City and touring riders want a wide spread of gears that is shut away from rain, spray and road salt. We need an eleven-speed internal gear hub for a bicycle's rear wheel, with a mount for a splined disc-brake rotor. Bicycle makers will take 60,000 a year.

The rider picks the gear with one handlebar lever and one cable. A click made while pedalling hard must be kept, and carried out once the rider eases off. A bicycle shop must be able to change the sprocket without opening the gears.

We make metal bicycle parts. We have no machine that rolls or broaches outside splines, and our gear cutters need room to run out past the teeth.

| Item | Target or limit |
|---|---|
| Highest gear over lowest | at least 3.7 |
| Lowest gear | at most 0.6 wheel turns per sprocket turn |
| Steps between gears | first at most 35%, others 17% |
| Sprocket torque | 20 N m all day; 50 N m on starts and climbs |
| Braking torque | 200 N m |
| Wheel load | 1,000 N |
| Mass | at most 1.7 kg |
| Click kept under load | at least one gear |
| Frame | 135 mm between dropouts; axle nuts 3/8 in x 26 TPI; washers for 8.1 mm flats; axle ends at least 23 mm long |
| Wheel | 32 spoke holes of 2.9 mm on a 92.6 mm circle; flanges 57.3 mm over their outer faces |
| Rotor | 60 V teeth, lockring M30.5 x 1, seat 23.5 mm in from the dropout |
| Sprocket | 18 teeth, 35 mm bore, three lugs with tips on 32.4 mm, dished 2.5 mm; chain line 42 or 47 mm, +-1 |
| Lever | takes in 4.86 mm of 1.2 mm cable for each lower gear; casing ferrule 6 mm |

---

## What 50 N m becomes inside the hub

Gearing down multiplies torque, so the lowest gears load the hub most. At a ratio of 0.53, 50 N m at the sprocket becomes 50 / 0.531 = 94 N m at the first carrier. The difference, 44 N m, goes through the axle's flats into the frame. The chain pulls with 50 / 0.0366 = 1.37 kN.

## Eleven gears from three trains

Three planetary trains in a row give 2 x 3 x 2 = 12 combinations:

- Train 1 gives 0.53 or direct drive. Its 46-tooth sun is fixed, with planets of 14/22 teeth and a ring of 82.
- Train 2 gives 1, 1.46 or 1.68, with sun 2 (38 teeth) or sun 3 (43) held.
- Train 3 gives 1 or 1.30, with sun 4 (37 teeth) held.

All three direct gives 1.00, too close to another gear at 1.01, so it is not used. The rest are 0.53, 0.69, 0.78, 0.89, 1.01, 1.16, 1.30, 1.46, 1.68, 1.91 and 2.19.

One-way clutches let the faster path drive while the slower one overruns. Only the suns and one sliding clutch need control.

| Choice | Taken | Alternative | Why it loses |
|---|---|---|---|
| Trains | three, 63 mm long | four two-speed trains | a train takes 23 mm; four need 86 mm, and the bearing cups leave 67.5 |
| Stepped planets | pinion with a splined-on wheel | one piece with a cutter gap | a 30 mm hob cutting 1.6 mm deep needs at least 6.7 mm, or 20 mm over three trains; 4.5 is spare |
| Teeth | spur | helical, quieter | a helical ring must unscrew from its press die; ring 1 also has a straight ratchet, pressed in the same stroke |
| One-way clutches | two pawls each | rollers | at a 3.5 degree wedge, 94 N m at 25.6 mm presses outward with 60 kN in all |

## Fitting the gears inside the spoke circle

From the 92.6 mm spoke circle inward come the cap (87 mm), its thread (83), the bearing cup (77.4) and the shell's bore (72). Module 0.7 puts ring 2's tooth roots on 59.2 mm in a 64.4 mm drum, a 2.6 mm wall. With module 0.8 and the same wall the drum would be 72.8 mm, larger than the bore.

The fixed sun loads each planet tooth with 44.1 / (3 x 0.0161) = 913 N. A 25 degree pressure angle lets a 14-tooth pinion be cut without undercut; 20 degrees would need 17 teeth.

## Holding a sun, and letting it go

Each free sun has a 12-notch ratchet in its bore, and one pawl rocks in the axle beneath it. Sun 3 sees the most: 94.1 x (1 - 1/1.68) = 38 N m on a lever of about 6 mm, over 6 kN on its pawl. The notches therefore have R0.8 roots. Four sun bearings carry the suns clear of the control sleeve.

The sleeve is a curved strip 1 mm thick. Where a notch comes over a pawl's finger, the pawl's spring raises it; the notch's edge folds it again.

Direct drive comes from a sliding clutch in the driver. Its six dogs stand 1.3 mm into the carrier's dog plate. Two 45 degree cams on sun 1 draw it back 2 mm for gears 1 to 6.

## A click that can wait

The cable runs at 19.9 mm radius, so 4.86 mm turns the pulley 14 degrees, or 140 degrees over all gears. The pulley drives the sleeve through a saver spring, a drive pin and a shift tube that passes under the right cone. If a loaded pawl will not fold, the saver spring takes up to 28 degrees, two gears. Upshifts wait in the return spring, which gives about 0.36 to 0.74 N m.

The tube leaves the right cone hollow under its race. A shoe between cone and axle props it there, on the side where wheel load and chain pull come in.

## Brake, sprocket and seals

The rotor spline is milled with a V cutter, which stops in a relief before the rotor's seat. The relief is the weakest section, 33.3 mm over a 29 mm bore: 200 N m gives 65 MPa of shear.

The drive ring's flange is 32 mm across, so the sprocket's lugs pass over it, and beside the drive pin's head, once bracket and pulley are off.

The gears run in 25 ml of oil, changed through a port in the barrel. Lip seals close the bearings, and O-rings close the cap, the axle and the drive ring.

## Pieces, materials and what each process asks

| Pieces | Material | Process | Effect on shape |
|---|---|---|---|
| Shell | aluminium 6061-T6 | forged, turned, drilled, splined on the mill, anodised | bores open to an end; spline relief |
| Axle | 42CrMo4 | turned from tempered bar, milled, induction-hardened in the middle, ground | threads stay tough |
| Suns, planets, planet wheels | 16MnCr5 | turned, hobbed, case-hardened; suns and wheels broached | teeth open to the hob at both ends |
| Driver, cups, cones | 16MnCr5 | driver forged; all turned, case-hardened, races ground | races open to the wheel |
| Ratchet rings | 16MnCr5 | made from tube | notches run right through |
| Rings, carriers, pawls, sun bearings, lifter, sliding clutch, guide ring, shoe | sintered steel | pressed; all but the input cage hardened | one pressing direction |
| Shift tube; drive ring | 42CrMo4; 11SMnPb30 | turned, milled, drilled or tapped | slots open to a cutter |
| Sleeve; bracket; dust cap | spring steel; S355; DC01 | stamped and formed | one thickness |
| Locknuts, drive pin; port bush and screw | 23MnB4; C10C | cold-headed | serrations open to the face |
| Springs | spring steel; saver stainless 301 | coiled | legs or ends seated |
| Pulley, main cap; thread guard | PA6-GF30; PP | moulded | draft, even walls |

Balls in cages, dowel and spring pins, seals, O-rings and circlips are bought.

Steel that carries little is left out, as the hub would otherwise weigh 1.87 kg, 170 g too much:

- A recess in the driver's right face, 5 mm wide and 4 mm deep, saves 26 g. It leaves 3.5 mm behind the pawls' pockets.
- The drum is 61 mm across round its ratchet, which saves 16 g. That leaves 3.6 mm outside the notches, beside the stiff floor.
- The carriers' posts span 30 degrees; 40 would add 23 g. At 94 N m a post sees about 140 MPa, even if it stood free at one end.

## Building it from the axle outward

1. Press cups, ratchet rings and port bush into the shell. Build the carriers, with the timing dots of each set of planets all pointing the same way.
2. Lay the sleeve on the axle. Add sun bearings, pawls and suns 2 to 4 in turn from the left.
3. Add the first carrier and sun 1 from the right; the drum, guide ring and circlip from the left; then ring 1, the driver unit and its locknut.
4. Lower the shell over the gears, turning it forward to fold the pawls. Fit seals, cap, drive ring and pin.
5. Fit the left balls, seal and cone, set the play, lock it, and fill with oil. Pulley, bracket, circlip and thread guard go on last.

## Against the brief

The model doesn't yet have the changes that this table asks for before release: it still has the weaker sun notches and pawls, and 105 g of excess steel.

| Target | Verdict |
|---|---|
| Range 3.7 | met, 4.12 |
| Lowest gear 0.6 | met, 0.53 |
| Steps 35% and 17% | met, 30% and at most 14.7% |
| 20 N m all day | to be tested; the suns should endure about 25 N m |
| 50 N m peaks | missed; planet 1's roots see about 610 MPa of an allowable 860, still to be tested, but a sun's notch is estimated to last only some 10,000 such peaks, or 5,000 pedal turns, and its break can make a standing rider fall. The suns' notches and pawls must be made stronger, and tested, before release |
| Braking 200 N m | met for a single stop, 65 MPa at the relief, where 6061-T6 yields in shear at about 0.58 x 240 = 139; fatigue at the relief's corners must be worked out and tested before release |
| Wheel load 1,000 N | to be tested for shocks; with the chain's pull added in line, 15.8 N m on the 8.3 mm thread core at the left bearing gives 280 MPa |
| Mass 1.7 kg | missed, 1.805 kg; before release, another 105 g must come off the steel pieces, or the buyer must agree to a heavier hub. The gear rings' walls are the next to thin, once it is worked out how far they would go oval under their pawls |
| Click kept, one gear | met, two gears |
| Frame | met; ends stand out 26 mm |
| Spokes, rotor | met, as given |
| Sprocket, chain line | met, 41.8 or 46.8 mm; changed with the gears shut |
| Lever | met, 14 degrees a gear |
| Rain and salt | to be tested |
| 60,000 a year | not shown; 22 hobbed gears a hub make 1.32 million a year, and the gear cutters' capacity for them must be worked out |

I accept these weak spots:

- Spur teeth and four pawl clutches are louder than helical teeth and rollers.
- A waiting shift goes through only when the rider eases to an estimated 3 to 6 N m, or 2 to 3 from gear 7 to 6.
- Planet 1's flanks allow full torque on climbs, not without end.
- The left and driver seals have no shoulder and must be pressed to depth.
- Spoke holes are countersunk on the outer faces only.

design.py (build123d, millimetres) builds the pieces and their assembly, and ends with product, the parts list, where each made piece names the folder of its shop programs. Its other words: bodies: what moves as one, the first standing still; joins: how the copies of a body hold; joints: a tree, each at 0 in the pose drawn; flexible: thin and springy; stops: copies that meet at the end of a range; couples: gears, screws, belts and cables; followers: pushed along until they touch; springs: their two ends; order: each copy with the way it comes from, and how far; show: about six seconds of the product at work; stands: false if it is held, hung or bolted down; mounted: what a wall, door or bench holds; planet: wheels on a carrier; part_of: the larger machine; carries: the load of its use; yearly: how many are made in a year; spec: the ratings, loads, sizes and flows of such a product. Part 1 of 2:

FILE: design.py
"""Eleven-speed internal gear hub with a splined rotor mount.

The axle is z, counted from the left locknut's face. Seen from the sprocket, forward is clockwise.
Outlines are lists of corners; a third number is the radius of the arc that arrives there (+ clockwise).
"""
import math
from itertools import groupby, pairwise

from build123d import *


FLOAT = 0.2  # end float between pieces that turn against each other
RUN = 0.2  # play on the diameter of a sintered journal
PRESS, LEFT_CUP_PRESS, RIGHT_CUP_PRESS, DUST_CAP_PRESS, PIN_PRESS = 0.06, 0.04, 0.09, 0.1, 0.012  # interference on the diameter

# Gears: spur teeth in place of helical ones, so that the rings leave a sinter die
MODULE, PRESSURE_ANGLE, BACKLASH = 0.7, 25, 0.1
SUN_TEETH = {1: 46, 2: 38, 3: 43, 4: 37}
PLANET_TEETH = {1: (14, 22), 2: (17, 22), 3: (14, 23)}  # small and large step
RING_TEETH = {1: 82, 2: 82, 3: 74}
SMALL_W, LARGE_W = 7, 6  # widths of a planet's steps
PLANET_W = SMALL_W + LARGE_W
ORBIT = MODULE * (SUN_TEETH[1] + PLANET_TEETH[1][0]) / 2  # the same in all three stages
PINION_SPLINE_D, WHEEL_PLAY = {1: 9.8, 2: 10.9, 3: 9.8}, 0.03  # the large step is a wheel, splined onto the small one's shortened teeth, so that a hob runs out of both
DOT_D, DOT_DEPTH = 0.8, 0.1  # timing mark
PLANETS, PIN_HOLE, PLANET_BORE = 3, 4, 4.05  # pins 4 m6
RAISED = {4: (2, 5, 6, 7, 10, 11), 3: (4, 6, 9, 11), 2: (3, 5, 8, 10, 11)}  # gears in which a sun's pawl is up; in 11, sun 2 overruns it
GEARS, FIRST_DIRECT, STEP = 11, 7, 14  # STEP: degrees from gear to gear; the cable turns the pulley forward, from 11 to 1
TRAVEL = (GEARS - 1) * STEP

# Carriers
PAWL_PLATE, DRUM_FLOOR, WEB, DOG_PLATE = 6.2, 3.2, 3.6, 3.4  # thicknesses
POST_L = PLANET_W + 2 * FLOAT
POST_R, CARRIER_R, POST_ANGLE = 17.3, 24.8, 30
CAGE_BORE, SUN_HUB_D = 32, {2: 24.6, 3: 27, 4: 23.9}  # the carriers pass over the suns, and run on the guide ring and on the hub of sun 2
CAGE3_Z = 29.4
PLANET3_Z = CAGE3_Z + PAWL_PLATE + FLOAT
DRUM_Z = CAGE3_Z + PAWL_PLATE + POST_L
CAGE2_Z = DRUM_Z + DRUM_FLOOR + FLOAT
PLANET2_Z = CAGE2_Z + PAWL_PLATE + FLOAT
CAGE1_Z = CAGE2_Z + PAWL_PLATE + POST_L
PLANET1_Z = CAGE1_Z + WEB + FLOAT
DOG_Z = CAGE1_Z + WEB + POST_L
SHORT_PIN, LONG_PIN = 22, 40

BOSS_R, SEAT_R = 1.3, 1.35  # a pawl's pivot and the seat that it rocks in
PAWL_W, POCKET_DEPTH, PAWL_REST, PAWL_LIFT = 4.5, 4.7, 19, 12
PAWL_SINK, PAWL_BACK, PAWL_BELLY, PAWL_SPRING_AT = 3.3, 3.5, -0.95, 6
PAWL_TIP = [(7.5, PAWL_BELLY), (7.5, 0.6)]
PAWL_BLADE = [(0, PAWL_BELLY), *PAWL_TIP, (0, 0.85)]
POCKET = [(16, -1.6), (0, -1.02), (-0.2, 0.88), (1.8, 1.27), (3, 5)]  # its lip wraps the boss, and stops the blade
PAWL_ANGLES = (30, 210)
RATCHET = {"cage": (25.6, 20), "driver": (30.9, 24), "ring": (33.1, 24)}  # radius of the tips, teeth
RATCHET_PLAY, LEAD_IN, PILOT_L = 0.15, 1.5, 1  # a cone folds the pawls as they go in; a pilot starts a ring in the shell
SPRING_D, SPRING_WIRE, SPRING_FITTED, SPRING_FREE, SPRING_PLAY = 2.8, 0.22, 3.2, 5.2, 0.2
SMALL_RATCHET_D, LARGE_RATCHET_D, RING3_W = 58.4, 71.4, SMALL_W - FLOAT
RING1_D, DRUM_D = 67.6, 64.4
DRUM_END_D, DRUM_END_L = 61, 7  # the drum is narrower round its ratchet, to save weight

# Sun pawls, their bearings and the control sleeve
SUN_PIVOT, SUN_PAWL_FLOOR, FLAT_CORNER, SUN_PAWL_W, SUN_PAWL_LIFT = (5.2, -3.4), 4.8, 1.5, 8.6, 19
TRUNNION_R, TRUNNION_IN, SUN_SEAT_R = 0.95, 1.2, 1  # the pawl's pivot runs on at both ends, into the sun bearings
SUN_HEEL, SUN_TIP = (0, -0.35), [(7.3, 0.2), (6.7, 2.08)]
SUN_BLADE = [SUN_HEEL, *SUN_TIP, (1, 2.08), (-0.1, 1.7), (-0.6, 0.5)]
FINGER, FINGER_L = [SUN_HEEL, (4.4, -0.1), (4.4, 0.5), (2.87, 2.1, -4), (2.68, 2.1), (2.1, 0.95), (0, 0.9)], 1.3  # both flanks run down under the sleeve
SUN_SPRING_D, SUN_SPRING_WIRE, SUN_SPRING_AT, SUN_SPRING_FITTED, SUN_SPRING_FREE = 3.5, 0.3, 4.6, 4.2, 5.8
SUN_BORE_R, SUN_NOTCHES, SUN_ROOT_R = 8.5, 12, 0.8  # the notches have round roots, as the pawl's thrust bends the thin ring
SLEEVE_R, SLEEVE_T, ARM_W, NOTCH_ANGLE, FINGER_ANGLE = 7.3, 1, 3, 19, -5.3
NOTCH_L = FINGER_L + 0.3  # the finger still rises when the arm lies against the pawl's blade
SPINE, TUNNEL_R = (173, 223), 8.4  # degrees, in gear 11; the room that the sleeve turns in
SUN_BEARING_D, SKIRT_L, PAD_L = 19.8, ARM_W + FLOAT, 2.6
SKIRT_CHAMFER, PUNCH_LAND = 0.6, 0.15  # a folded pawl that has drifted under the skirt slides out as it rises
TOE_T, TOE_L = 1.5, 2.5  # the lug runs on past the middle of the axle's flat, under the sleeve, and so keys the bearing both ways
SUN1_Z, SUN1_L = PLANET1_Z + LARGE_W + FLOAT, SMALL_W - FLOAT
STATION = SKIRT_L + PAD_L + SUN_PAWL_W + FLOAT
SUN_BEARING_Z = [SUN1_Z - FLOAT - SKIRT_L - PAD_L - k * STATION for k in range(4)]
SUN_PAWL_Z = {sun: z - FLOAT / 2 for sun, z in zip((2, 3, 4), SUN_BEARING_Z)}  # their right ends
SUN1_BORE, KEY_W, KEY_ANGLES = 14, 2, (240, 280, 320)

# Sliding clutch: no pedal-powered shift assist, so a shift waits in its spring until the rider eases off
STROKE, CAM_R, RAMP, KEY_LAG = 2, (13, 15), 45, 1  # KEY_LAG: degrees that the lifter trails the pulley, by the play of pin and keys
LIFTER_Z, LIFTER_T, NOSE_H = SUN1_Z + SUN1_L, 1.6, STROKE + FLOAT
CLUTCH_Z, CLUTCH_T, CLUTCH_BORE, CLUTCH_D = LIFTER_Z + NOSE_H + LIFTER_T, 2, 26.6, 33.6
DOGS, DOG_W, DOG_R, DOG_CORNER, DOG_REACH, DOG_TAIL, DOG_NOTCH_W = 6, 6, (15.8, 21.3), 2, 1.5, 4.2, 6.3
DRIVER_BORE, SPRING_SEAT_Z = 34, 106.3
CLUTCH_SPRING_D, CLUTCH_SPRING_WIRE, CLUTCH_SPRING_FREE = 31, 1.2, 24

# Shift tube, which turns the sleeve, the lifter and the return spring; the right cone's shoe reaches through it to the axle
TUBE_D, TUBE_Z, TUBE_END, ARBOR_D, NOSE_Z = 15, 90.3, 123.6, 19, 96.6
TANG_ANGLE, SLOT_W, SLOT_R = sum(SPINE) / 2, 2, 7
LEG_ANGLE = TANG_ANGLE - 90
SHOE_Z, SHOE_L, SHOE_ANGLE, SHOE_SPAN, SHOE_LUG_L, NOTCH_W, BAR_W = 104, 10, 320, 150, 2.5, 3, 6.6

# Torsion springs of flat wire: radius, the wire's width, radius of the legs' bends, radius at their tips, degrees from leg to leg
RETURN, RETURN_Z, RETURN_PRELOAD = (11.4, 1.7, 2.3, 7.7, 9 * 360), 106.8, 130  # the arbor keeps it off the clutch and the driver
SAVER, SAVER_PRELOAD, SAVER_TRAVEL = (21.4, 2.8, 4, 15, 880), 50, 2 * STEP
WIRE_T, WIRE_PITCH = 1.2, 1.25

# Axle: 3/8 in x 26 TPI with flats for the non-turn washers, 135 over the locknuts
OVER_LOCKNUTS, AXLE_OUT, THREAD_D, THREAD_PITCH, AXLE_FLATS = 135, 26, 9.525, 25.4 / 26, 8.1
AXLE_CHAMFER, CENTRE_D, CENTRE_DEPTH, FLAT_END = 0.8, 3.3, 4, -1
SEAT_D, SHANK_D, BODY_D, SUN1_SEAT_D, SHANK_FILLET = 12, 11.8, 14.4, 13.96, 1
SEAT_Z, SHOULDER_Z = 24.5, 128.6
GUIDE_FLANGE_D, GUIDE_FLANGE_T = 35, 1.5
GUIDE_Z = CAGE3_Z - FLOAT - GUIDE_FLANGE_T
CLIP_T, CLIP_GROOVE_D, CLIP_GROOVE_W = 1, 11.5, 1.1  # circlip DIN 471 12 x 1
BRACKET_CLIP_T, BRACKET_GROOVE_D, BRACKET_GROOVE_W = 1.2, 21, 1.3  # circlip DIN 471 22 x 1.2
NUT_D, NUT_T, NUT_FLATS, SERRATIONS, SERRATION_DEPTH = 18.6, 4.4, 17, 48, 0.3
CONE_D, CONE_FLATS, CONE_FLAT_L, CONE_LAND_D = 17, 15, 3.6, 20
DUST_CAP_D, DUST_CAP_Z, DUST_CAP_H, DUST_CAP_T, DUST_CAP_BEND = 24, 9.4, 4, 0.5, 1.6

# Bearings: ball, count, bore of the outer race, place
LEFT = (5.556, 9, 26, 20.8)
LARGE = (4.762, 26, 73.6, 96.8)
SMALL = (4.762, 13, 30, 110)
CONFORMITY, SEAL_W, LEFT_SEAL_Z = 1.06, 4, 14  # thin-section lip seals
LEFT_CUP_D, LEFT_CUP_Z = 29, (14.6, 25)
RIGHT_CUP_D, RIGHT_CUP_Z = 77.4, (92.5, 102)

# Shell
FLANGE_D, FLANGE_T, FLANGE_Z, FLANGE_SPAN = 104.3, 3.2, 35.75, 57.3
SPOKE_CIRCLE, SPOKE_D, SPOKE_SINK, SPOKES = 92.6, 2.9, 3.7, 16
BARREL_D, STEP_D, STEP_Z, BARREL_FILLET, RIM = 76.6, 78.4, 68.8, 3, 0.8
COLLAR_D, COLLAR_Z, ROTOR_SEAT_D, ROTOR_SEAT_Z = 32.5, 7.5, 38.6, 23.5
LOCKRING_D, LOCKRING_L = 30.5, 5.5  # splined (centre lock) rotor mount: lockring M30.5 x 1, 60 teeth
SPLINE_TEETH, SPLINE_R, SPLINE_ROOT, SPLINE_ANGLE = 60, 17.7, 16.7, 82
SPLINE_Z, RELIEF_R = (16.3, 20.7), 1  # milled in place of rolled, with a relief in which the V cutter stops short of the rotor seat
SHELL_BORE, SHELL_END, CAP_THREAD_D, CAP_THREAD_L = 72, 100, 83, 5  # M83 x 1 left-hand, so that the seal's drag in coasting tightens the cap
PORT_Z, PORT_ANGLE, PORT_SEAT_R, PORT_SEAT_D, PORT_SEAL_T, PORT_HEAD_FLATS, PORT_HEAD_H = 77, 0, 38.7, 12, 1, 10, 4
PORT_D, PORT_PITCH, PORT_L, BUSH_D, BUSH_L, BUSH_FLANGE_D = 5, 0.5, 5.5, 6.5, 5, 10  # the barrel is too thin for a thread, so a steel bush carries it
RIGHT_FLANGE_Z = FLANGE_Z + FLANGE_SPAN - FLANGE_T

# Right end
DRIVER_Z, DRIVER_END, SEAL_LAND_D, MAIN_SEAL_D = DOG_Z, 116.3, 42, 52
SPROCKET_SEAT_D, SPROCKET_Z, SPROCKET_T, LUGS, LUG_D, LUG_DEPTH, SNAP_WIRE = 34.8, 110.8, 2, 3, 5, 1.3, 2  # seat for the standard three-lug sprocket, dished 2.5, and its snap ring
DRIVER_RECESS, RECESS_CORNER = (24, 29, 4), 1  # radii and depth of a recess in the driver's right face, to save weight
CAP_WALL, CAP_RING = 2, 1.5
NECK_D, CONE_BORE, SPIGOT_D, SPIGOT_FLATS, AXLE_CORD, AXLE_GLAND = 24, 15.4, 22, 19.2, 2.4, 3.2
ORING_CORD, ORING_Z, ORING_GROOVE = 1.2, (117.9, 124.3), (19.95, 1.6)
DRIVE_RING_Z, DRIVE_RING_D, DRIVE_RING_BORE, DRIVE_FLANGE_D, DRIVE_FLANGE_T = 116.5, 29.6, 22.06, 32, 0.8  # a sprocket's three lugs and its snap ring pass over it and the drive pin
DRIVE_PIN_Z, DRIVE_PIN_ANGLE, DRIVE_PIN_R, HEAD_D, HEAD_H, SOCKET, SOCKET_DEPTH = 121.1, 210, 14.5, 6, 2.3, 2.5, 1.5
PIN_THREAD_D, PIN_PITCH, PIN_THREAD_L, DOG_POINT_D, DRIVE_PIN_L = 4, 0.7, 3.3, 3, 8.4
DRUM_R, PULLEY_D, CABLE_D, CABLE_W, PULLEY_FLANGE, NIPPLE_D, NIPPLE_ANGLE = 19.3, 45, 1.2, 1.6, 1.1, 4.5, 340
BRACKET_Z, BRACKET_T, BRACKET_D, ARM_REACH, ARM_WIDTH = 126.6, 1.5, 29, 43, 9
SOCKET_R, MARK_ANGLE, SET_GEAR = 3.05, 20, 6  # takes the 6 mm ferrule of a gear cable's casing; the marks meet in gear 6
CURL_ANGLE, CURL_LEG, CURLS = 250, 1.6, [(27, 5, 2.25), (34, 9, SOCKET_R)]  # place, length and radius of the ferrule's stop and its socket; both are open, so that the cable lifts out
GUARD_D, GUARD_L, GUARD_WALL, GUARD_GRIP = 19, 12.5, 1.5, 3  # the cream cap that guards the thread until the hub is built in

AXLE_TURN, SHELL_TURN, CONE_TURN, NUT_TURN = 3, -20, 5, -60


def polar(r, angle):
    return r * math.cos(math.radians(angle)), r * math.sin(math.radians(angle))


def outline(corners):
    with BuildSketch() as sketch:
        with BuildLine():
            for a, b in pairwise([*corners, corners[0]]):
                if len(b) == 3:
                    RadiusArc(a[:2], b[:2], b[2])
                else:
                    Line(a[:2], b)
        make_face()
    return sketch.sketch


def sector(inner, outer, start, end):
    with BuildSketch() as sketch:
        with BuildLine():
            arcs = [CenterArc((0, 0), r, start, end - start) for r in (inner, outer)]
            for k in (0, 1):
                Line(arcs[0] @ k, arcs[1] @ k)
        make_face()
    return sketch.sketch


def gear(teeth, internal=False):
    """Involute outline with round roots and a tooth on +x; if internal, the hole in a ring gear."""
    pitch, slope, way = MODULE * teeth / 2, math.radians(PRESSURE_ANGLE), 1 if internal else -1
    inner, outer, root = max(pitch - MODULE, pitch * math.cos(slope)), pitch + MODULE, pitch + way * 1.25 * MODULE
    half = (MODULE * math.pi + way * BACKLASH) / (4 * pitch) + math.tan(slope) - slope

    def flank(r, side, turn=0):
        roll = math.acos(min(1, pitch * math.cos(slope) / r))
        return polar(r, turn + side * math.degrees(half - math.tan(roll) + roll))

    with BuildLine() as tooth:
        for side in (1, -1):
            ThreePointArc(*[flank(r, side) for r in (inner, pitch, outer)])
        ThreePointArc(flank(outer, 1), (max(outer, root), 0), flank(outer, -1))
        ThreePointArc(flank(inner, -1, 360 / teeth), polar(min(inner, root), 180 / teeth), flank(inner, 1))
    return -Face(Wire([edge.rotate(Axis.Z, k * 360 / teeth) for k in range(teeth) for edge in tooth.edges()]))


def pawl_seat(ratchet):
    """A folded drive pawl's place in the piece that carries it; its tip points forward."""
    return Pos(RATCHET[ratchet][0] - PAWL_SINK, PAWL_BACK) * Rot(0, 0, PAWL_REST - 90)


SUN_SEAT = Pos(*SUN_PIVOT) * Rot(180, 0, 0) * Rot(0, 0, -90)  # a sun pawl's tip points backward
PAWL_UP, SUN_PAWL_UP = Rot(0, 0, PAWL_LIFT), Rot(0, 0, SUN_PAWL_LIFT)
PAWL_SPRING = PAWL_UP * Pos(PAWL_SPRING_AT, PAWL_BELLY - SPRING_FITTED, PAWL_W / 2) * Rot(-90, 0, 0)
SUN_BELLY = Pos(SUN_HEEL) * Rot(0, 0, math.degrees(math.atan2(SUN_TIP[0][1] - SUN_HEEL[1], SUN_TIP[0][0])))
SUN_SPRING = SUN_PAWL_UP * SUN_BELLY * Pos(SUN_SPRING_AT, -SUN_SPRING_FITTED, SUN_PAWL_W / 2) * Rot(-90, 0, 0)


def ratchet_bore(radius, teeth, raised, tip, back, root=0):
    """A bore with notches that take the raised pawl's tip squarely; root is the radius in which the flank runs out."""
    (x0, y0), (x1, y1) = tip
    run_out = [(x1 - 1.85 * root, back, -root)] if root else []
    with BuildSketch() as sketch:
        Circle(radius)
        with PolarLocations(0, teeth):
            add(raised * outline([(0, y0), (2 * x0 - x1 + 0.04, 2 * y0 - y1), (x1 + 0.04, y1 + 0.05), *run_out, (0, back)]))
    return sketch.sketch


def drive_ratchet(ratchet):
    return Rot(0, 0, PAWL_ANGLES[0]) * ratchet_bore(*RATCHET[ratchet], pawl_seat(ratchet) * PAWL_UP, PAWL_TIP, 2.75)


def lead_in(ratchet, z):
    tips = RATCHET[ratchet][0]
    return make_cup([(0, z), (tips + LEAD_IN, z), (tips - 0.1, z - LEAD_IN), (0, z - LEAD_IN)])


def pawl_pockets(ratchet, notched=True):
    """Two seats, each with a flat for the folded blade and a notch for the spring."""
    with BuildSketch() as pocket:
        Circle(SEAT_R)
        add(outline(POCKET[::-1]))
        if notched:
            with Locations(PAWL_UP * Pos(PAWL_SPRING_AT, PAWL_BELLY)):
                Rectangle(SPRING_D + SPRING_PLAY, SPRING_FITTED, align=(Align.CENTER, Align.MAX))
    return [Rot(0, 0, a) * pawl_seat(ratchet) * pocket.sketch for a in PAWL_ANGLES]


def ball_circle(bearing):
    ball, _, bore, _ = bearing
    return bore / 2 - ball / 2 * (CONFORMITY - (CONFORMITY - 1) / math.sqrt(2))


def race(bearing, out, right, lip):
    """Floor, lip and radius of a race that the balls touch at 45 degrees: out and right are 1 or -1; z from the balls' plane."""
    groove = bearing[0] / 2 * CONFORMITY
    shift = (groove - bearing[0] / 2) / math.sqrt(2)
    r, z = ball_circle(bearing) - out * shift, -right * shift
    return (r + out * groove, z), (lip, z + right * math.sqrt(groove**2 - (lip - r) ** 2)), groove


# ---- Shell and what turns with it

FLANGE_R, LEFT_IN, RIGHT_OUT = FLANGE_D / 2, FLANGE_Z + FLANGE_T, FLANGE_Z + FLANGE_SPAN
SHELL_NOSE = [(COLLAR_D / 2, COLLAR_Z), (COLLAR_D / 2, SPLINE_Z[0]), (SPLINE_R - 0.6, SPLINE_Z[0]), (SPLINE_R, SPLINE_Z[0] + 0.6),
              (SPLINE_R, SPLINE_Z[1]), (SPLINE_ROOT - 0.05, SPLINE_Z[1] + RELIEF_R, RELIEF_R), (SPLINE_ROOT - 0.05, ROTOR_SEAT_Z - RELIEF_R), (SPLINE_R, ROTOR_SEAT_Z, RELIEF_R)]
SHELL_FACE = [(ROTOR_SEAT_D / 2, ROTOR_SEAT_Z), (ROTOR_SEAT_D / 2 + 0.5, 24.6), (30, 26), (38.2, 32.5), (38.2, 34.2), (40.6, 34.2), (41.7, FLANGE_Z),
              (FLANGE_R - RIM, FLANGE_Z), (FLANGE_R, FLANGE_Z + RIM, -RIM)]
SHELL_BARREL = [(FLANGE_R, LEFT_IN - RIM), (FLANGE_R - RIM, LEFT_IN, -RIM), (BARREL_D / 2 + BARREL_FILLET, LEFT_IN), (BARREL_D / 2, LEFT_IN + BARREL_FILLET, BARREL_FILLET),
                (BARREL_D / 2, STEP_Z - 2), (STEP_D / 2, STEP_Z), (STEP_D / 2, RIGHT_FLANGE_Z - BARREL_FILLET), (STEP_D / 2 + BARREL_FILLET, RIGHT_FLANGE_Z, BARREL_FILLET),
                (FLANGE_R - RIM, RIGHT_FLANGE_Z), (FLANGE_R, RIGHT_FLANGE_Z + RIM, -RIM)]
SHELL_BOSS = [(FLANGE_R, RIGHT_OUT - RIM), (FLANGE_R - RIM, RIGHT_OUT, -RIM), (CAP_THREAD_D / 2, RIGHT_OUT), (CAP_THREAD_D / 2, SHELL_END - 0.7), (CAP_THREAD_D / 2 - 0.7, SHELL_END)]
SMALL_RATCHET_Z, LARGE_RATCHET_Z = CAGE3_Z - FLOAT, PLANET3_Z - FLOAT

SHELL_INSIDE = [(RIGHT_CUP_D / 2, SHELL_END), (RIGHT_CUP_D / 2, RIGHT_CUP_Z[0]), (SHELL_BORE / 2, RIGHT_CUP_Z[0]), (SHELL_BORE / 2, LARGE_RATCHET_Z + SMALL_W + 1),
                (LARGE_RATCHET_D / 2, LARGE_RATCHET_Z + SMALL_W), (LARGE_RATCHET_D / 2, LARGE_RATCHET_Z), (SMALL_RATCHET_D / 2, LARGE_RATCHET_Z), (SMALL_RATCHET_D / 2, SMALL_RATCHET_Z),
                (GUIDE_FLANGE_D / 2 + 0.5, SMALL_RATCHET_Z), (GUIDE_FLANGE_D / 2 + 0.5, GUIDE_Z - 0.3), (11.5, GUIDE_Z - 0.3)]
SHELL_MOUTH = [(11.5, LEFT_CUP_Z[1]), (LEFT_CUP_D / 2, LEFT_CUP_Z[1]), (LEFT_CUP_D / 2, LEFT_CUP_Z[0]), (LOCKRING_D / 2, LEFT_CUP_Z[0]), (LOCKRING_D / 2, COLLAR_Z)]
SPOKE_FACES = (Plane.XY.offset(FLANGE_Z).reverse(), Plane.XY.offset(RIGHT_OUT).rotated((0, 0, 180 / SPOKES)))
PORT = Rot(0, 0, PORT_ANGLE) * Pos(PORT_SEAT_R, 0, PORT_Z) * Rot(0, 90, 0)

def make_shell():
    with BuildPart() as shell:
        revolve(Plane.XZ * outline(SHELL_NOSE + SHELL_FACE + SHELL_BARREL + SHELL_BOSS + SHELL_INSIDE + SHELL_MOUTH), Axis.Z)
        with BuildSketch(Plane.XY.offset(SPLINE_Z[0])), PolarLocations(SPLINE_ROOT, SPLINE_TEETH, 180 / SPLINE_TEETH):
            Polygon((0, 0), polar(1.35, -SPLINE_ANGLE / 2), polar(1.35, SPLINE_ANGLE / 2), align=None)
        extrude(amount=SPLINE_Z[1] + RELIEF_R - SPLINE_Z[0], mode=Mode.SUBTRACT)
        with Locations(*SPOKE_FACES), PolarLocations(SPOKE_CIRCLE / 2, SPOKES):  # the inner mouths are only tumbled
            CounterSinkHole(SPOKE_D / 2, SPOKE_SINK / 2, FLANGE_T, 90)
        with Locations(PORT):
            Cylinder(PORT_SEAT_D / 2, 2, align=(Align.CENTER, Align.CENTER, Align.MIN), mode=Mode.SUBTRACT)
            Hole(BUSH_D / 2, 4)
    return shell.part


BUSH_FLANGE_T = math.sqrt(SHELL_BORE**2 - BUSH_FLANGE_D**2) / 2 - (PORT_SEAT_R + PORT_SEAL_T - PORT_L)
PORT_HEAD_R = PORT_HEAD_FLATS / 2 + 1
PORT_HEAD = [(PORT_HEAD_R, 0), (PORT_HEAD_R, PORT_HEAD_H - 0.6), (PORT_HEAD_FLATS / 2, PORT_HEAD_H), (0, PORT_HEAD_H)]


def make_port_bush():
    """Knurled, and pressed in from inside the shell."""
    with BuildPart() as bush:
        Cylinder(BUSH_FLANGE_D / 2, BUSH_FLANGE_T, align=(Align.CENTER, Align.CENTER, Align.MIN))
        Cylinder((BUSH_D + PRESS) / 2, BUSH_L, align=(Align.CENTER, Align.CENTER, Align.MIN))
        Hole(PORT_D / 2)
    return bush.part


def make_port_screw():
    with BuildPart() as screw:
        revolve(Plane.XZ * outline([(0, 0), *PORT_HEAD]), Axis.Z)
        with BuildSketch():
            RegularPolygon(PORT_HEAD_FLATS / 2, 6, major_radius=False)
        extrude(amount=PORT_HEAD_H, mode=Mode.INTERSECT)
        Cylinder(PORT_D / 2, PORT_L, align=(Align.CENTER, Align.CENTER, Align.MAX))
    return screw.part


def cup(bearing, diameter, ends, right, lip):
    """Outline of a pressed-in cup, from its mouth round the outside and back along the race."""
    floor, edge, groove = race(bearing, 1, right, lip)
    mouth, back = [z - bearing[3] for z in ends[::right]]
    r = diameter / 2
    return [(r, mouth), (r, back - right * 0.8), (r - 0.3, back), (lip, back), edge, (*floor, right * groove), (floor[0], mouth)]


LEFT_CUP = cup(LEFT, LEFT_CUP_D + LEFT_CUP_PRESS, LEFT_CUP_Z, 1, 10.3)
RIGHT_CUP = cup(LARGE, RIGHT_CUP_D + RIGHT_CUP_PRESS, RIGHT_CUP_Z, -1, 34.3)


def make_cup(corners):
    with BuildPart() as part:
        revolve(Plane.XZ * outline(corners), Axis.Z)
    return part.part


def make_left_cup():
    return make_cup(LEFT_CUP)


def make_right_cup():
    return make_cup(RIGHT_CUP)


def make_ratchet_ring(ratchet, diameter, width):
    with BuildPart() as ring:
        Cylinder(diameter / 2 - 0.1, PILOT_L, align=(Align.CENTER, Align.CENTER, Align.MIN))
        with Locations((0, 0, width)):
            Cylinder((diameter + PRESS) / 2, width - PILOT_L, align=(Align.CENTER, Align.CENTER, Align.MAX))  # knurled
        extrude(drive_ratchet(ratchet), width, mode=Mode.SUBTRACT)
        add(lead_in(ratchet, width), mode=Mode.SUBTRACT)
    return ring.part


def make_small_ratchet():
    return make_ratchet_ring("cage", SMALL_RATCHET_D, LARGE_RATCHET_Z - SMALL_RATCHET_Z)


def make_large_ratchet():
    return make_ratchet_ring("ring", LARGE_RATCHET_D, SMALL_W)


CAP_R, CAP_STEP, CAP_RING_R = CAP_THREAD_D / 2, SHELL_END + FLOAT - RIGHT_CUP_Z[1], (RIGHT_CUP_D + RIGHT_CUP_PRESS) / 2 + 0.78 * CAP_RING
CAP_MOUTH, CAP_TOP = CAP_STEP - CAP_THREAD_L, SEAL_W + 1.5
MAIN_CAP = [(CAP_R, CAP_MOUTH), (CAP_R + CAP_WALL, CAP_MOUTH), (CAP_R + CAP_WALL - 0.2, CAP_STEP + 1), (CAP_RING_R + 0.5, CAP_WALL), (MAIN_SEAL_D / 2 + CAP_WALL, CAP_WALL),
            (MAIN_SEAL_D / 2 + CAP_WALL - 0.1, CAP_TOP), (SEAL_LAND_D / 2 + 0.5, CAP_TOP), (SEAL_LAND_D / 2 + 0.5, SEAL_W), (MAIN_SEAL_D / 2, SEAL_W), (MAIN_SEAL_D / 2, 0),
            (CAP_RING_R, 0), (CAP_RING_R, CAP_STEP + 0.4), (CAP_RING_R + 0.4, CAP_STEP), (CAP_R, CAP_STEP)]
CAP_LUGS, CAP_LUG_ANGLE = 8, 8  # for the spanner; flush with the face, to clear a chain on a sprocket that is dished inward
CAP_LUG = [MAIN_CAP[2], (CAP_R + CAP_WALL - 0.3, CAP_WALL), (CAP_RING_R, CAP_WALL), (CAP_R, CAP_STEP + 1)]


def make_main_cap():
    with BuildPart() as cap:
        revolve(Plane.XZ * outline(MAIN_CAP), Axis.Z)
        lug = revolve(Plane.XZ * outline(CAP_LUG), Axis.Z, CAP_LUG_ANGLE, mode=Mode.PRIVATE)
        with PolarLocations(0, CAP_LUGS):
            add(lug)
    return cap.part


# ---- Axle and what is fast on it

AXLE_END, BODY_Z = OVER_LOCKNUTS + AXLE_OUT, SUN_BEARING_Z[-1]
AXLE_LEFT = [(THREAD_D / 2 - AXLE_CHAMFER, -AXLE_OUT), (THREAD_D / 2, AXLE_CHAMFER - AXLE_OUT), (THREAD_D / 2, SEAT_Z), (SEAT_D / 2 - 0.4, SEAT_Z), (SEAT_D / 2, SEAT_Z + 0.4),
             (SEAT_D / 2, BODY_Z), (BODY_D / 2 - 0.3, BODY_Z), (BODY_D / 2, BODY_Z + 0.3)]
AXLE_RIGHT = [(BODY_D / 2, SUN1_Z), (SUN1_SEAT_D / 2, SUN1_Z), (SUN1_SEAT_D / 2, LIFTER_Z), (SHANK_D / 2 + SHANK_FILLET, LIFTER_Z), (SHANK_D / 2, LIFTER_Z + SHANK_FILLET, SHANK_FILLET),
              (SHANK_D / 2, SHOULDER_Z - 0.6), (SHANK_D / 2 - 0.2, SHOULDER_Z), (THREAD_D / 2, SHOULDER_Z), (THREAD_D / 2, AXLE_END - AXLE_CHAMFER), (THREAD_D / 2 - AXLE_CHAMFER, AXLE_END)]
FLATS_Z = ((-AXLE_OUT, FLAT_END), (SHOULDER_Z, AXLE_END))
SEAT_ENDS = (BODY_Z + SKIRT_L - 1, SUN1_Z - FLOAT - SUN_SEAT_R)
PAWL_FLAT_Y, PAWL_FLAT_Z = SUN_PIVOT[1] - 0.3, (SEAT_Z - 2, SUN1_Z - FLOAT / 2)


def drilled(diameter, depth):
    """A blind hole with the drill's point, from z = 0 downward."""
    r = diameter / 2
    return make_cup([(0, 0), (r, 0), (r, -depth), (0, -depth - r * math.tan(math.radians(31)))])


def make_axle():
    with BuildPart() as axle:
        revolve(Plane.XZ * outline([(0, -AXLE_OUT), *AXLE_LEFT, *AXLE_RIGHT, (0, AXLE_END)]), Axis.Z)
        with BuildSketch(Plane.XY.offset(GUIDE_Z - CLIP_GROOVE_W)):
            Circle(SEAT_D)
            Circle(CLIP_GROOVE_D / 2, mode=Mode.SUBTRACT)
        extrude(amount=CLIP_GROOVE_W, mode=Mode.SUBTRACT)
        with Locations(Pos(0, 0, AXLE_END), Pos(0, 0, -AXLE_OUT) * Rot(180, 0, 0)):
            add(drilled(CENTRE_D, CENTRE_DEPTH), mode=Mode.SUBTRACT)
        for start, end in FLATS_Z:
            with Locations((0, 0, (start + end) / 2)), PolarLocations(AXLE_FLATS / 2 + 1, 2, 90):
                Box(2, THREAD_D, end - start, mode=Mode.SUBTRACT)
        with BuildSketch(Plane.YZ.offset(SUN_PAWL_FLOOR)), Locations((PAWL_FLAT_Y, PAWL_FLAT_Z[0])):  # flat and seat for the sun pawls and their bearings
            RectangleRounded(BODY_D, PAWL_FLAT_Z[1] - PAWL_FLAT_Z[0], FLAT_CORNER, align=Align.MIN)
        extrude(amount=3, mode=Mode.SUBTRACT)
        with BuildSketch(Plane.YZ.offset(SUN_PIVOT[0])):
            SlotCenterPoint((SUN_PIVOT[1], sum(SEAT_ENDS) / 2), (SUN_PIVOT[1], SEAT_ENDS[1]), 2 * SUN_SEAT_R)
        extrude(amount=3, mode=Mode.SUBTRACT)
        with Locations((*SUN_PIVOT, sum(SEAT_ENDS) / 2)):
            Cylinder(SUN_SEAT_R, SEAT_ENDS[1] - SEAT_ENDS[0], mode=Mode.SUBTRACT)
        with Locations(*[(*SUN_PIVOT, z) for z in SEAT_ENDS]):
            Sphere(SUN_SEAT_R, mode=Mode.SUBTRACT)
        with Locations(*[Pos(0, 0, z) * SUN_SEAT * SUN_SPRING * Pos(0, 0, 4) for z in SUN_PAWL_Z.values()]):
            add(drilled(SUN_SPRING_D + SPRING_PLAY, 4), mode=Mode.SUBTRACT)
        for angle in KEY_ANGLES:  # keyways for sun 1, no deeper than the shank
            with BuildSketch(Plane.YZ.rotated((0, 0, angle)).offset(SHANK_D / 2)):
                SlotCenterPoint((0, LIFTER_Z), (0, SUN1_Z), KEY_W)
            extrude(amount=KEY_W, mode=Mode.SUBTRACT)
    return axle.part


def double_d(diameter, flats):
    with BuildSketch() as sketch:
        Circle(diameter / 2)
        Rectangle(2 * diameter, flats, mode=Mode.INTERSECT)
    return sketch.sketch


def make_sun_bearing():
    """It carries the suns on the axle, clear of the sleeve, and hooks over the pawls' trunnions; the skirt lies over an arm of the sleeve."""
    x, y = SUN_PIVOT
    with BuildPart() as bearing:
        with BuildSketch():
            Circle(SUN_BEARING_D / 2)
            Circle(BODY_D / 2 + 0.03, mode=Mode.SUBTRACT)
            add(sector(BODY_D / 2, TUNNEL_R, 0, SPINE[1] + 2), mode=Mode.SUBTRACT)
            with Locations((SUN_PAWL_FLOOR + 0.03, 0)):  # a lug on the axle's flat
                Rectangle(3, -y, align=(Align.MIN, Align.MAX))
                Rectangle(TOE_T, TOE_L, align=Align.MIN)
            with Locations((x - 2, y)):
                SlotCenterToCenter(4, 2 * TRUNNION_R + 0.1, mode=Mode.SUBTRACT)
        extrude(amount=SKIRT_L + PAD_L)
        with BuildSketch():
            Circle(TUNNEL_R)
            with Locations((x, y)):  # the pawl goes in here
                Rectangle(BODY_D, 2 * TRUNNION_R + FLOAT, align=(Align.MIN, Align.CENTER))
        extrude(amount=SKIRT_L, mode=Mode.SUBTRACT)
        Cone(TUNNEL_R + PUNCH_LAND + SKIRT_CHAMFER, TUNNEL_R + PUNCH_LAND, SKIRT_CHAMFER, align=(Align.CENTER, Align.CENTER, Align.MIN), mode=Mode.SUBTRACT)
    return bearing.part


def nut_serration():
    """The star that the heading punch sinks into the face; the ribs between its rays bite the dropout."""
    pitch, inner, outer = 360 / SERRATIONS, THREAD_D / 2 - 0.3, NUT_D / 2 + 0.1
    return [polar(r, (k + side) * pitch) for k in range(SERRATIONS) for r, side in ((inner, -0.3), (outer, -0.3), (outer, 0.3), (inner, 0.3))]


def make_locknut():
    with BuildPart() as nut:
        Cylinder(NUT_D / 2, NUT_T, align=(Align.CENTER, Align.CENTER, Align.MIN))
        chamfer(nut.edges().filter_by(GeomType.CIRCLE), 0.4)
        Box(2 * NUT_D, NUT_FLATS, 2 * NUT_T, mode=Mode.INTERSECT)
        Hole(THREAD_D / 2)
        extrude(outline(nut_serration()), SERRATION_DEPTH, (0, 0, 1), mode=Mode.SUBTRACT)
    return nut.part


def left_cone():
    floor, edge, groove = race(LEFT, -1, -1, CONE_LAND_D / 2)
    face, shoulder = NUT_T - LEFT[3], DUST_CAP_Z + DUST_CAP_H - LEFT[3]
    return [(THREAD_D / 2, face), (CONE_D / 2 - 0.3, face), (CONE_D / 2, face + 0.3), (CONE_D / 2, shoulder), (CONE_LAND_D / 2, shoulder), edge,
            (*floor, groove), (floor[0], 1.5), (THREAD_D / 2, 1.5)]


def make_left_cone():
    with BuildPart() as cone:
        revolve(Plane.XZ * outline(left_cone()), Axis.Z)
        with Locations((0, 0, NUT_T - LEFT[3])), PolarLocations(CONE_FLATS / 2 + 1, 2, 90):
            Box(2, CONE_D, 2 * CONE_FLAT_L, mode=Mode.SUBTRACT)
    return cone.part


def channel(inner, outer, z, top, bend):
    return [(inner, top), (inner, z + bend), (inner + bend, z, -bend), (outer - bend, z), (outer, z + bend, -bend), (outer, top)]


DUST_CAP_OUT = channel((CONE_D - DUST_CAP_PRESS) / 2, DUST_CAP_D / 2, 0, DUST_CAP_H, DUST_CAP_BEND)
DUST_CAP_IN = channel((CONE_D - DUST_CAP_PRESS) / 2 + DUST_CAP_T, DUST_CAP_D / 2 - DUST_CAP_T, DUST_CAP_T, DUST_CAP_H, DUST_CAP_BEND - DUST_CAP_T)


def make_dust_cap():
    with BuildPart() as cap:
        with BuildSketch(Plane.XZ):
            add(outline(DUST_CAP_OUT))
            add(outline(DUST_CAP_IN), mode=Mode.SUBTRACT)
        revolve(axis=Axis.Z)
    return cap.part


CONE_END, GLAND_END = OVER_LOCKNUTS - NUT_T, TUBE_END + AXLE_GLAND


def right_cone():
    """Outside from the nose, and inside from the outer end."""
    floor, edge, groove = race(SMALL, -1, 1, NECK_D / 2)
    nose, step, end, seat, shoulder = [z - SMALL[3] for z in (NOSE_Z, DRIVE_RING_Z - 0.1, CONE_END, GLAND_END, SHOULDER_Z)]
    outside = [(ARBOR_D / 2, nose), (ARBOR_D / 2, -2.4), (floor[0], -1.7), floor, (*edge, groove), (NECK_D / 2, step - 0.8), (NECK_D / 2 - 0.3, step),
               (SPIGOT_D / 2, step), (SPIGOT_D / 2, end - 0.3), (SPIGOT_D / 2 - 0.3, end)]
    inside = [(AXLE_FLATS / 2, end), (AXLE_FLATS / 2, shoulder), (SHANK_D / 2 + 0.02, shoulder), (SHANK_D / 2 + 0.02, seat), (CONE_BORE / 2, seat), (CONE_BORE / 2, nose)]
    return outside, inside


CONE_KEY = (THREAD_D + 0.4, AXLE_FLATS + 0.1)
WINDOW_W, WINDOW_ANGLE = DOG_POINT_D + 0.2, DRIVE_PIN_ANGLE - TRAVEL / 2
WINDOW_FLOOR = CONE_BORE / 2 * math.cos(math.radians(TRAVEL / 2) + math.asin(DOG_POINT_D / CONE_BORE))  # stops the pin in gears 1 and 11
CONE_NOTCHES = [(LEG_ANGLE, (NOTCH_W - SLOT_W) / 2, RETURN_Z + WIRE_T / 2 + FLOAT), (SHOE_ANGLE, 0, SHOE_Z + SHOE_LUG_L + FLOAT)]  # angle, offset and end: for the return spring and the shoe
CONE_GROOVES = [*[(z - ORING_GROOVE[1] / 2, *ORING_GROOVE) for z in ORING_Z], (BRACKET_Z + BRACKET_T + 0.1, BRACKET_GROOVE_D, BRACKET_GROOVE_W)]

def make_right_cone():
    outside, inside = right_cone()
    with BuildPart() as cone:
        revolve(Plane.XZ * outline(outside + inside), Axis.Z)
        extrude(double_d(*CONE_KEY), CONE_END - SMALL[3], mode=Mode.SUBTRACT)
        for z, diameter, width in CONE_GROOVES:
            add(Pos(0, 0, z - SMALL[3]) * make_tube(NECK_D, (NECK_D - diameter) / 2, width), mode=Mode.SUBTRACT)
        with Locations((0, 0, BRACKET_Z - SMALL[3])), PolarLocations(SPIGOT_FLATS / 2, 2, 90):  # they key the bracket
            Box(2, SPIGOT_D, NUT_T, align=(Align.MIN, Align.CENTER, Align.MIN), mode=Mode.SUBTRACT)
        with Locations(Rot(0, 0, WINDOW_ANGLE) * Pos(WINDOW_FLOOR, 0, DRIVE_PIN_Z - SMALL[3])):
            Box(NECK_D, 2 * NECK_D, WINDOW_W, align=(Align.MIN, Align.CENTER, Align.CENTER), mode=Mode.SUBTRACT)
        for angle, offset, end in CONE_NOTCHES:
            with Locations(Rot(0, 0, angle) * Pos(0, offset, end - SMALL[3])):
                Box(NECK_D, NOTCH_W, end - NOSE_Z, align=(Align.MIN, Align.CENTER, Align.MAX), mode=Mode.SUBTRACT)
    return cone.part


SHOE_R = (SHANK_D / 2 + 0.01, CONE_BORE / 2 - 0.01)

def make_cone_shoe():
    """It props the cone on the axle under the race, on the side where wheel load and chain pull come in."""
    with BuildPart() as shoe:
        extrude(sector(*SHOE_R, -SHOE_SPAN / 2, SHOE_SPAN / 2), SHOE_L, (0, 0, 1))
        with Locations((TUBE_D / 2 - 1, 0)):
            Box((ARBOR_D - TUBE_D) / 2 + 0.8, NOTCH_W - RUN, SHOE_LUG_L, align=(Align.MIN, Align.CENTER, Align.MIN))
    return shoe.part


def make_guide_ring():
    with BuildPart() as ring:
        Cylinder(GUIDE_FLANGE_D / 2, GUIDE_FLANGE_T, align=(Align.CENTER, Align.CENTER, Align.MIN))
        Cylinder((CAGE_BORE - RUN) / 2, BODY_Z - FLOAT / 2 - GUIDE_Z, align=(Align.CENTER, Align.CENTER, Align.MIN))
        Hole((SEAT_D + RUN) / 2)
    return ring.part


CABLE_X, CABLE_Z, BRACKET_KEY = -DRUM_R - CABLE_D / 2, BRACKET_Z - SOCKET_R, (SPIGOT_D + RUN, SPIGOT_FLATS + RUN)
ARM_X = CABLE_X + BRACKET_T


def bracket_plate(tabs):
    """Tabs: how far the tab of each curl reaches past the cable's line."""
    with BuildSketch() as sketch:
        Circle(BRACKET_D / 2)
        Polygon((2, 8), (ARM_X + ARM_WIDTH, 30), (ARM_X + ARM_WIDTH, ARM_REACH), (ARM_X, ARM_REACH), (ARM_X, 18), (-12, 0), align=None)
        fillet([v for v in sketch.vertices() if v.Y < ARM_REACH or v.X > ARM_X + 1], 3)
        with PolarLocations(BRACKET_D / 2, 1, MARK_ANGLE):  # setting mark
            Polygon((-1, -2.5), (3, -0.5), (3, 0.5), (-1, 2.5), align=None)
        for (y, length, _), tab in zip(CURLS, tabs):
            with Locations((ARM_X, y)):
                Rectangle(BRACKET_T + tab, length, align=(Align.MAX, Align.MIN))
    return sketch.sketch


def make_cable_bracket():
    with BuildPart() as bracket:
        with BuildSketch():
            add(bracket_plate((0, 0)))
            add(double_d(*BRACKET_KEY), mode=Mode.SUBTRACT)
        extrude(amount=BRACKET_T)
        for y, length, r in CURLS:
            leg = Rot(0, 0, 90 + CURL_ANGLE) * outline([(r, 0), (r + BRACKET_T, 0), (r + BRACKET_T, CURL_LEG), (r, CURL_LEG)])
            for section in (sector(r, r + BRACKET_T, 90, 90 + CURL_ANGLE), leg):
                extrude(Plane.XZ.offset(-y) * Pos(CABLE_X, -r) * section, length, (0, 1, 0))
    return bracket.part


def make_thread_guard():
    r, grip = GUARD_D / 2, (THREAD_D - 0.1) / 2
    with BuildPart() as guard:
        revolve(Plane.XZ * outline([(r + 0.2, 0), (r, GUARD_L - 2), (r - 2, GUARD_L, -2), (grip, GUARD_L), (grip, GUARD_L - GUARD_GRIP), (grip + 1.2, GUARD_L - GUARD_GRIP),
                                    (grip + 1.3, GUARD_L - GUARD_WALL), (r - GUARD_WALL, GUARD_L - GUARD_WALL), (r + 0.2 - GUARD_WALL, 0)]), Axis.Z)
    return guard.part


# ---- Gear train

def sun_gear(number):
    """Turned so that it meshes with a planet on +x."""
    return Rot(0, 0, 0 if SUN_TEETH[number] % 2 else 180 / SUN_TEETH[number]) * gear(SUN_TEETH[number])


SUN_Z = {4: (PLANET3_Z + 0.8, SUN_BEARING_Z[2] + SKIRT_L + 1), 3: (SUN_BEARING_Z[2] + SKIRT_L + 1 + FLOAT, PLANET2_Z + SMALL_W - FLOAT), 2: (PLANET2_Z + SMALL_W, SUN1_Z - FLOAT)}
SUN_TEETH_Z = {4: (SUN_Z[4][0], PLANET3_Z + PLANET_W), 3: (PLANET2_Z, SUN_Z[3][1]), 2: (SUN_Z[2][0], PLANET2_Z + PLANET_W)}


def sun_ratchet():
    return ratchet_bore(SUN_BORE_R, SUN_NOTCHES, SUN_SEAT * SUN_PAWL_UP, SUN_TIP, 2.15, SUN_ROOT_R)


def make_free_sun(number):
    (left, right), (start, end) = SUN_Z[number], SUN_TEETH_Z[number]
    with BuildPart() as sun:
        Cylinder(SUN_HUB_D[number] / 2, right - left, align=(Align.CENTER, Align.CENTER, Align.MIN))
        extrude(Pos(0, 0, start - left) * sun_gear(number), end - start)
        extrude(sun_ratchet(), right - left, mode=Mode.SUBTRACT)
        for z, side in ((SUN_PAWL_Z[number], Align.MIN), (SUN_PAWL_Z[number] - SUN_PAWL_W, Align.MAX)):  # each end runs on a sun bearing
            with Locations((0, 0, z - left)):
                Cylinder((SUN_BEARING_D + RUN) / 2, STATION, align=(Align.CENTER, Align.CENTER, side), mode=Mode.SUBTRACT)
    return sun.part


def make_sun_2():
    return make_free_sun(2)


def make_sun_3():
    return make_free_sun(3)


def make_sun_4():
    return make_free_sun(4)


RAMP_ANGLE, RAMP_L = KEY_LAG - (GEARS - FIRST_DIRECT + 0.5) * STEP, STROKE / math.tan(math.radians(RAMP))  # half way from gear 7 to gear 6
CAM_END = -TRAVEL - STEP / 2


def sun_1_bore():
    """Open where the sleeve's spine turns, with three keys on the other side."""
    with BuildSketch() as sketch:
        add(sector(SHANK_D / 2, TUNNEL_R, SPINE[0] - TRAVEL - 2, SPINE[1] + 2))
        fillet(sketch.vertices().sort_by_distance((0, 0))[2:], 0.4)
        Circle(SUN1_BORE / 2)
        for angle in KEY_ANGLES:
            with PolarLocations(SHANK_D / 2 + 0.05, 1, angle):
                Rectangle(KEY_W, KEY_W - 0.05, align=(Align.MIN, Align.CENTER), mode=Mode.SUBTRACT)
    return sketch.sketch


def make_sun_1():
    with BuildPart() as sun:
        with BuildSketch(Plane.XY.offset(SUN1_L)), PolarLocations(0, 2):  # two cams that draw the clutch out in gears 1 to 6
            add(sector(*CAM_R, CAM_END, RAMP_ANGLE + STEP))
        extrude(amount=STROKE)
        with PolarLocations(0, 2, RAMP_ANGLE):
            add(extrude(Plane.YZ * outline([(RAMP_L / 2, SUN1_L), (8, SUN1_L), (8, SUN1_L + STROKE), (-RAMP_L / 2, SUN1_L + STROKE)]), 20, (1, 0, 0), mode=Mode.PRIVATE), mode=Mode.SUBTRACT)
        extrude(sun_gear(1), SUN1_L)
        extrude(sun_1_bore(), SUN1_L, mode=Mode.SUBTRACT)
    return sun.part


def pinion_spline(stage, play=0):
    with BuildSketch() as sketch:
        add(gear(PLANET_TEETH[stage][0]))
        Circle(PINION_SPLINE_D[stage] / 2, mode=Mode.INTERSECT)
        offset(amount=play, kind=Kind.INTERSECTION)
    return sketch.sketch


def make_planet(stage):
    with BuildPart() as planet:
        extrude(gear(PLANET_TEETH[stage][0]), SMALL_W)
        extrude(Pos(0, 0, SMALL_W) * pinion_spline(stage), LARGE_W, (0, 0, 1))
        Hole(PLANET_BORE / 2)
    return planet.part


def timing_dot(stage):
    """On the tooth that stands in line with one of the small step."""
    return MODULE * (PLANET_TEETH[stage][1] - 1) / 2, 0


def make_planet_wheel(stage):
    """The carrier's plate keeps it on its pinion, and the torque centres it."""
    with BuildPart() as wheel:
        extrude(gear(PLANET_TEETH[stage][1]), LARGE_W)
        extrude(pinion_spline(stage, WHEEL_PLAY), LARGE_W, (0, 0, 1), mode=Mode.SUBTRACT)
        add(Pos(timing_dot(stage)) * Rot(180, 0, 0) * drilled(DOT_D, DOT_DEPTH), mode=Mode.SUBTRACT)
    return wheel.part


def make_planet_wheel_1():
    return make_planet_wheel(1)


def make_planet_wheel_2():
    return make_planet_wheel(2)


def make_planet_wheel_3():
    return make_planet_wheel(3)


def make_planet_1():
    return make_planet(1)


def make_planet_2():
    return make_planet(2)


def make_planet_3():
    return make_planet(3)


PIN_PLACES = [polar(ORBIT, k * 180 / PLANETS) for k in range(2 * PLANETS)]  # a planet and a post in turn
PLANET_PLACES, POST_PLACES = PIN_PLACES[::2], PIN_PLACES[1::2]


def make_cage(radius, plate, bore, pawls):
    with BuildPart() as cage:
        Cylinder(radius, plate, align=(Align.CENTER, Align.CENTER, Align.MIN))
        with BuildSketch(Plane.XY.offset(plate)) as posts:
            with PolarLocations(0, PLANETS, 180 / PLANETS):
                add(sector(POST_R, CARRIER_R, -POST_ANGLE / 2, POST_ANGLE / 2))
            fillet(posts.vertices(), 1.5)
        extrude(amount=POST_L)
        if pawls:
            with BuildSketch():
                add(pawl_pockets("cage"))
            extrude(amount=POCKET_DEPTH, mode=Mode.SUBTRACT)
        Hole(bore / 2)
        with Locations(*PIN_PLACES):
            Hole(PIN_HOLE / 2)
    return cage.part


def make_pawl_cage():
    return make_cage(RATCHET["cage"][0] - RATCHET_PLAY, PAWL_PLATE, CAGE_BORE, True)


def make_input_cage():
    return make_cage(CARRIER_R, WEB, SUN_HUB_D[2] + RUN, False)


DOG_ANGLE, DOG_RAMP = 180 / DOGS, DOG_Z + DOG_PLATE - CLUTCH_Z + DOG_REACH + FLOAT + 0.3  # the ramp is higher than the dogs ever stand in the plate


def make_dog_plate():
    with BuildPart() as plate:
        with BuildSketch():
            Circle(CARRIER_R)
            Circle(DRIVER_BORE / 2, mode=Mode.SUBTRACT)
            with PolarLocations(DOG_R[1] + 0.4, DOGS, DOG_ANGLE):
                RectangleRounded(10, DOG_NOTCH_W, 1, align=(Align.MAX, Align.CENTER), mode=Mode.SUBTRACT)
            with Locations(*PIN_PLACES):
                Circle(PIN_HOLE / 2, mode=Mode.SUBTRACT)
        extrude(amount=DOG_PLATE)
    return plate.part


RING1_Z = CAGE1_Z + WEB / 2
RING1_TEETH_L = DRIVER_Z - FLOAT - RING1_Z
DRUM_L = RING1_Z - FLOAT - DRUM_Z


def make_ring_1():
    with BuildPart() as ring:
        Cylinder(RING1_D / 2, RING1_TEETH_L + POCKET_DEPTH + FLOAT, align=(Align.CENTER, Align.CENTER, Align.MIN))
        extrude(gear(RING_TEETH[1], internal=True), RING1_TEETH_L, mode=Mode.SUBTRACT)
        extrude(Pos(0, 0, RING1_TEETH_L) * drive_ratchet("driver"), POCKET_DEPTH + FLOAT, mode=Mode.SUBTRACT)
    return ring.part


def make_ring_2():
    """A drum: its floor closes the last carrier, and the first carrier's pawls run in its ratchet."""
    teeth_z = PLANET2_Z - FLOAT - DRUM_Z
    with BuildPart() as drum:
        Cylinder(DRUM_END_D / 2, DRUM_L, align=(Align.CENTER, Align.CENTER, Align.MIN))
        with Locations((0, 0, DRUM_END_L)):
            Cylinder(DRUM_D / 2, DRUM_L - DRUM_END_L, align=(Align.CENTER, Align.CENTER, Align.MIN))
        extrude(Pos(0, 0, DRUM_FLOOR) * drive_ratchet("cage"), DRUM_L, mode=Mode.SUBTRACT)
        extrude(Pos(0, 0, teeth_z) * gear(RING_TEETH[2], internal=True), DRUM_L, mode=Mode.SUBTRACT)
        add(lead_in("cage", teeth_z), mode=Mode.SUBTRACT)
        Hole(CAGE_BORE / 2)
        with Locations(*PIN_PLACES):
            Hole(PIN_HOLE / 2)
    return drum.part


def make_ring_3():
    with BuildPart() as ring:
        with BuildSketch():
            Circle(RATCHET["ring"][0] - RATCHET_PLAY)
            add(gear(RING_TEETH[3], internal=True), mode=Mode.SUBTRACT)
        extrude(amount=RING3_W)
        with BuildSketch():
            add(pawl_pockets("ring"))
        extrude(amount=POCKET_DEPTH, mode=Mode.SUBTRACT)
    return ring.part


def make_drive_pawl():
    with BuildPart() as pawl:
        with BuildSketch():
            Circle(BOSS_R)
            add(outline(PAWL_BLADE))
        extrude(amount=PAWL_W)
    return pawl.part


def make_sun_pawl():
    with BuildPart() as pawl:
        extrude(outline(SUN_BLADE), SUN_PAWL_W, (0, 0, 1))
        extrude(outline(FINGER) & outline(SUN_BLADE), FINGER_L, (0, 0, -1))  # the sleeve presses this down
        with Locations((0, 0, -FLOAT / 2 - SKIRT_L - TRUNNION_IN)):
            Cylinder(TRUNNION_R, SKIRT_L + SUN_PAWL_W + FLOAT + 2 * TRUNNION_IN, align=(Align.CENTER, Align.CENTER, Align.MIN))
    return pawl.part


def make_tube(diameter, wall, length):
    with BuildPart() as tube:
        Cylinder(diameter / 2, length, align=(Align.CENTER, Align.CENTER, Align.MIN))
        Hole(diameter / 2 - wall)
    return tube.part


def make_pawl_spring():
    return make_tube(SPRING_D, SPRING_WIRE, SPRING_FITTED)


def make_sun_spring():
    return make_tube(SUN_SPRING_D, SUN_SPRING_WIRE, SUN_SPRING_FITTED)
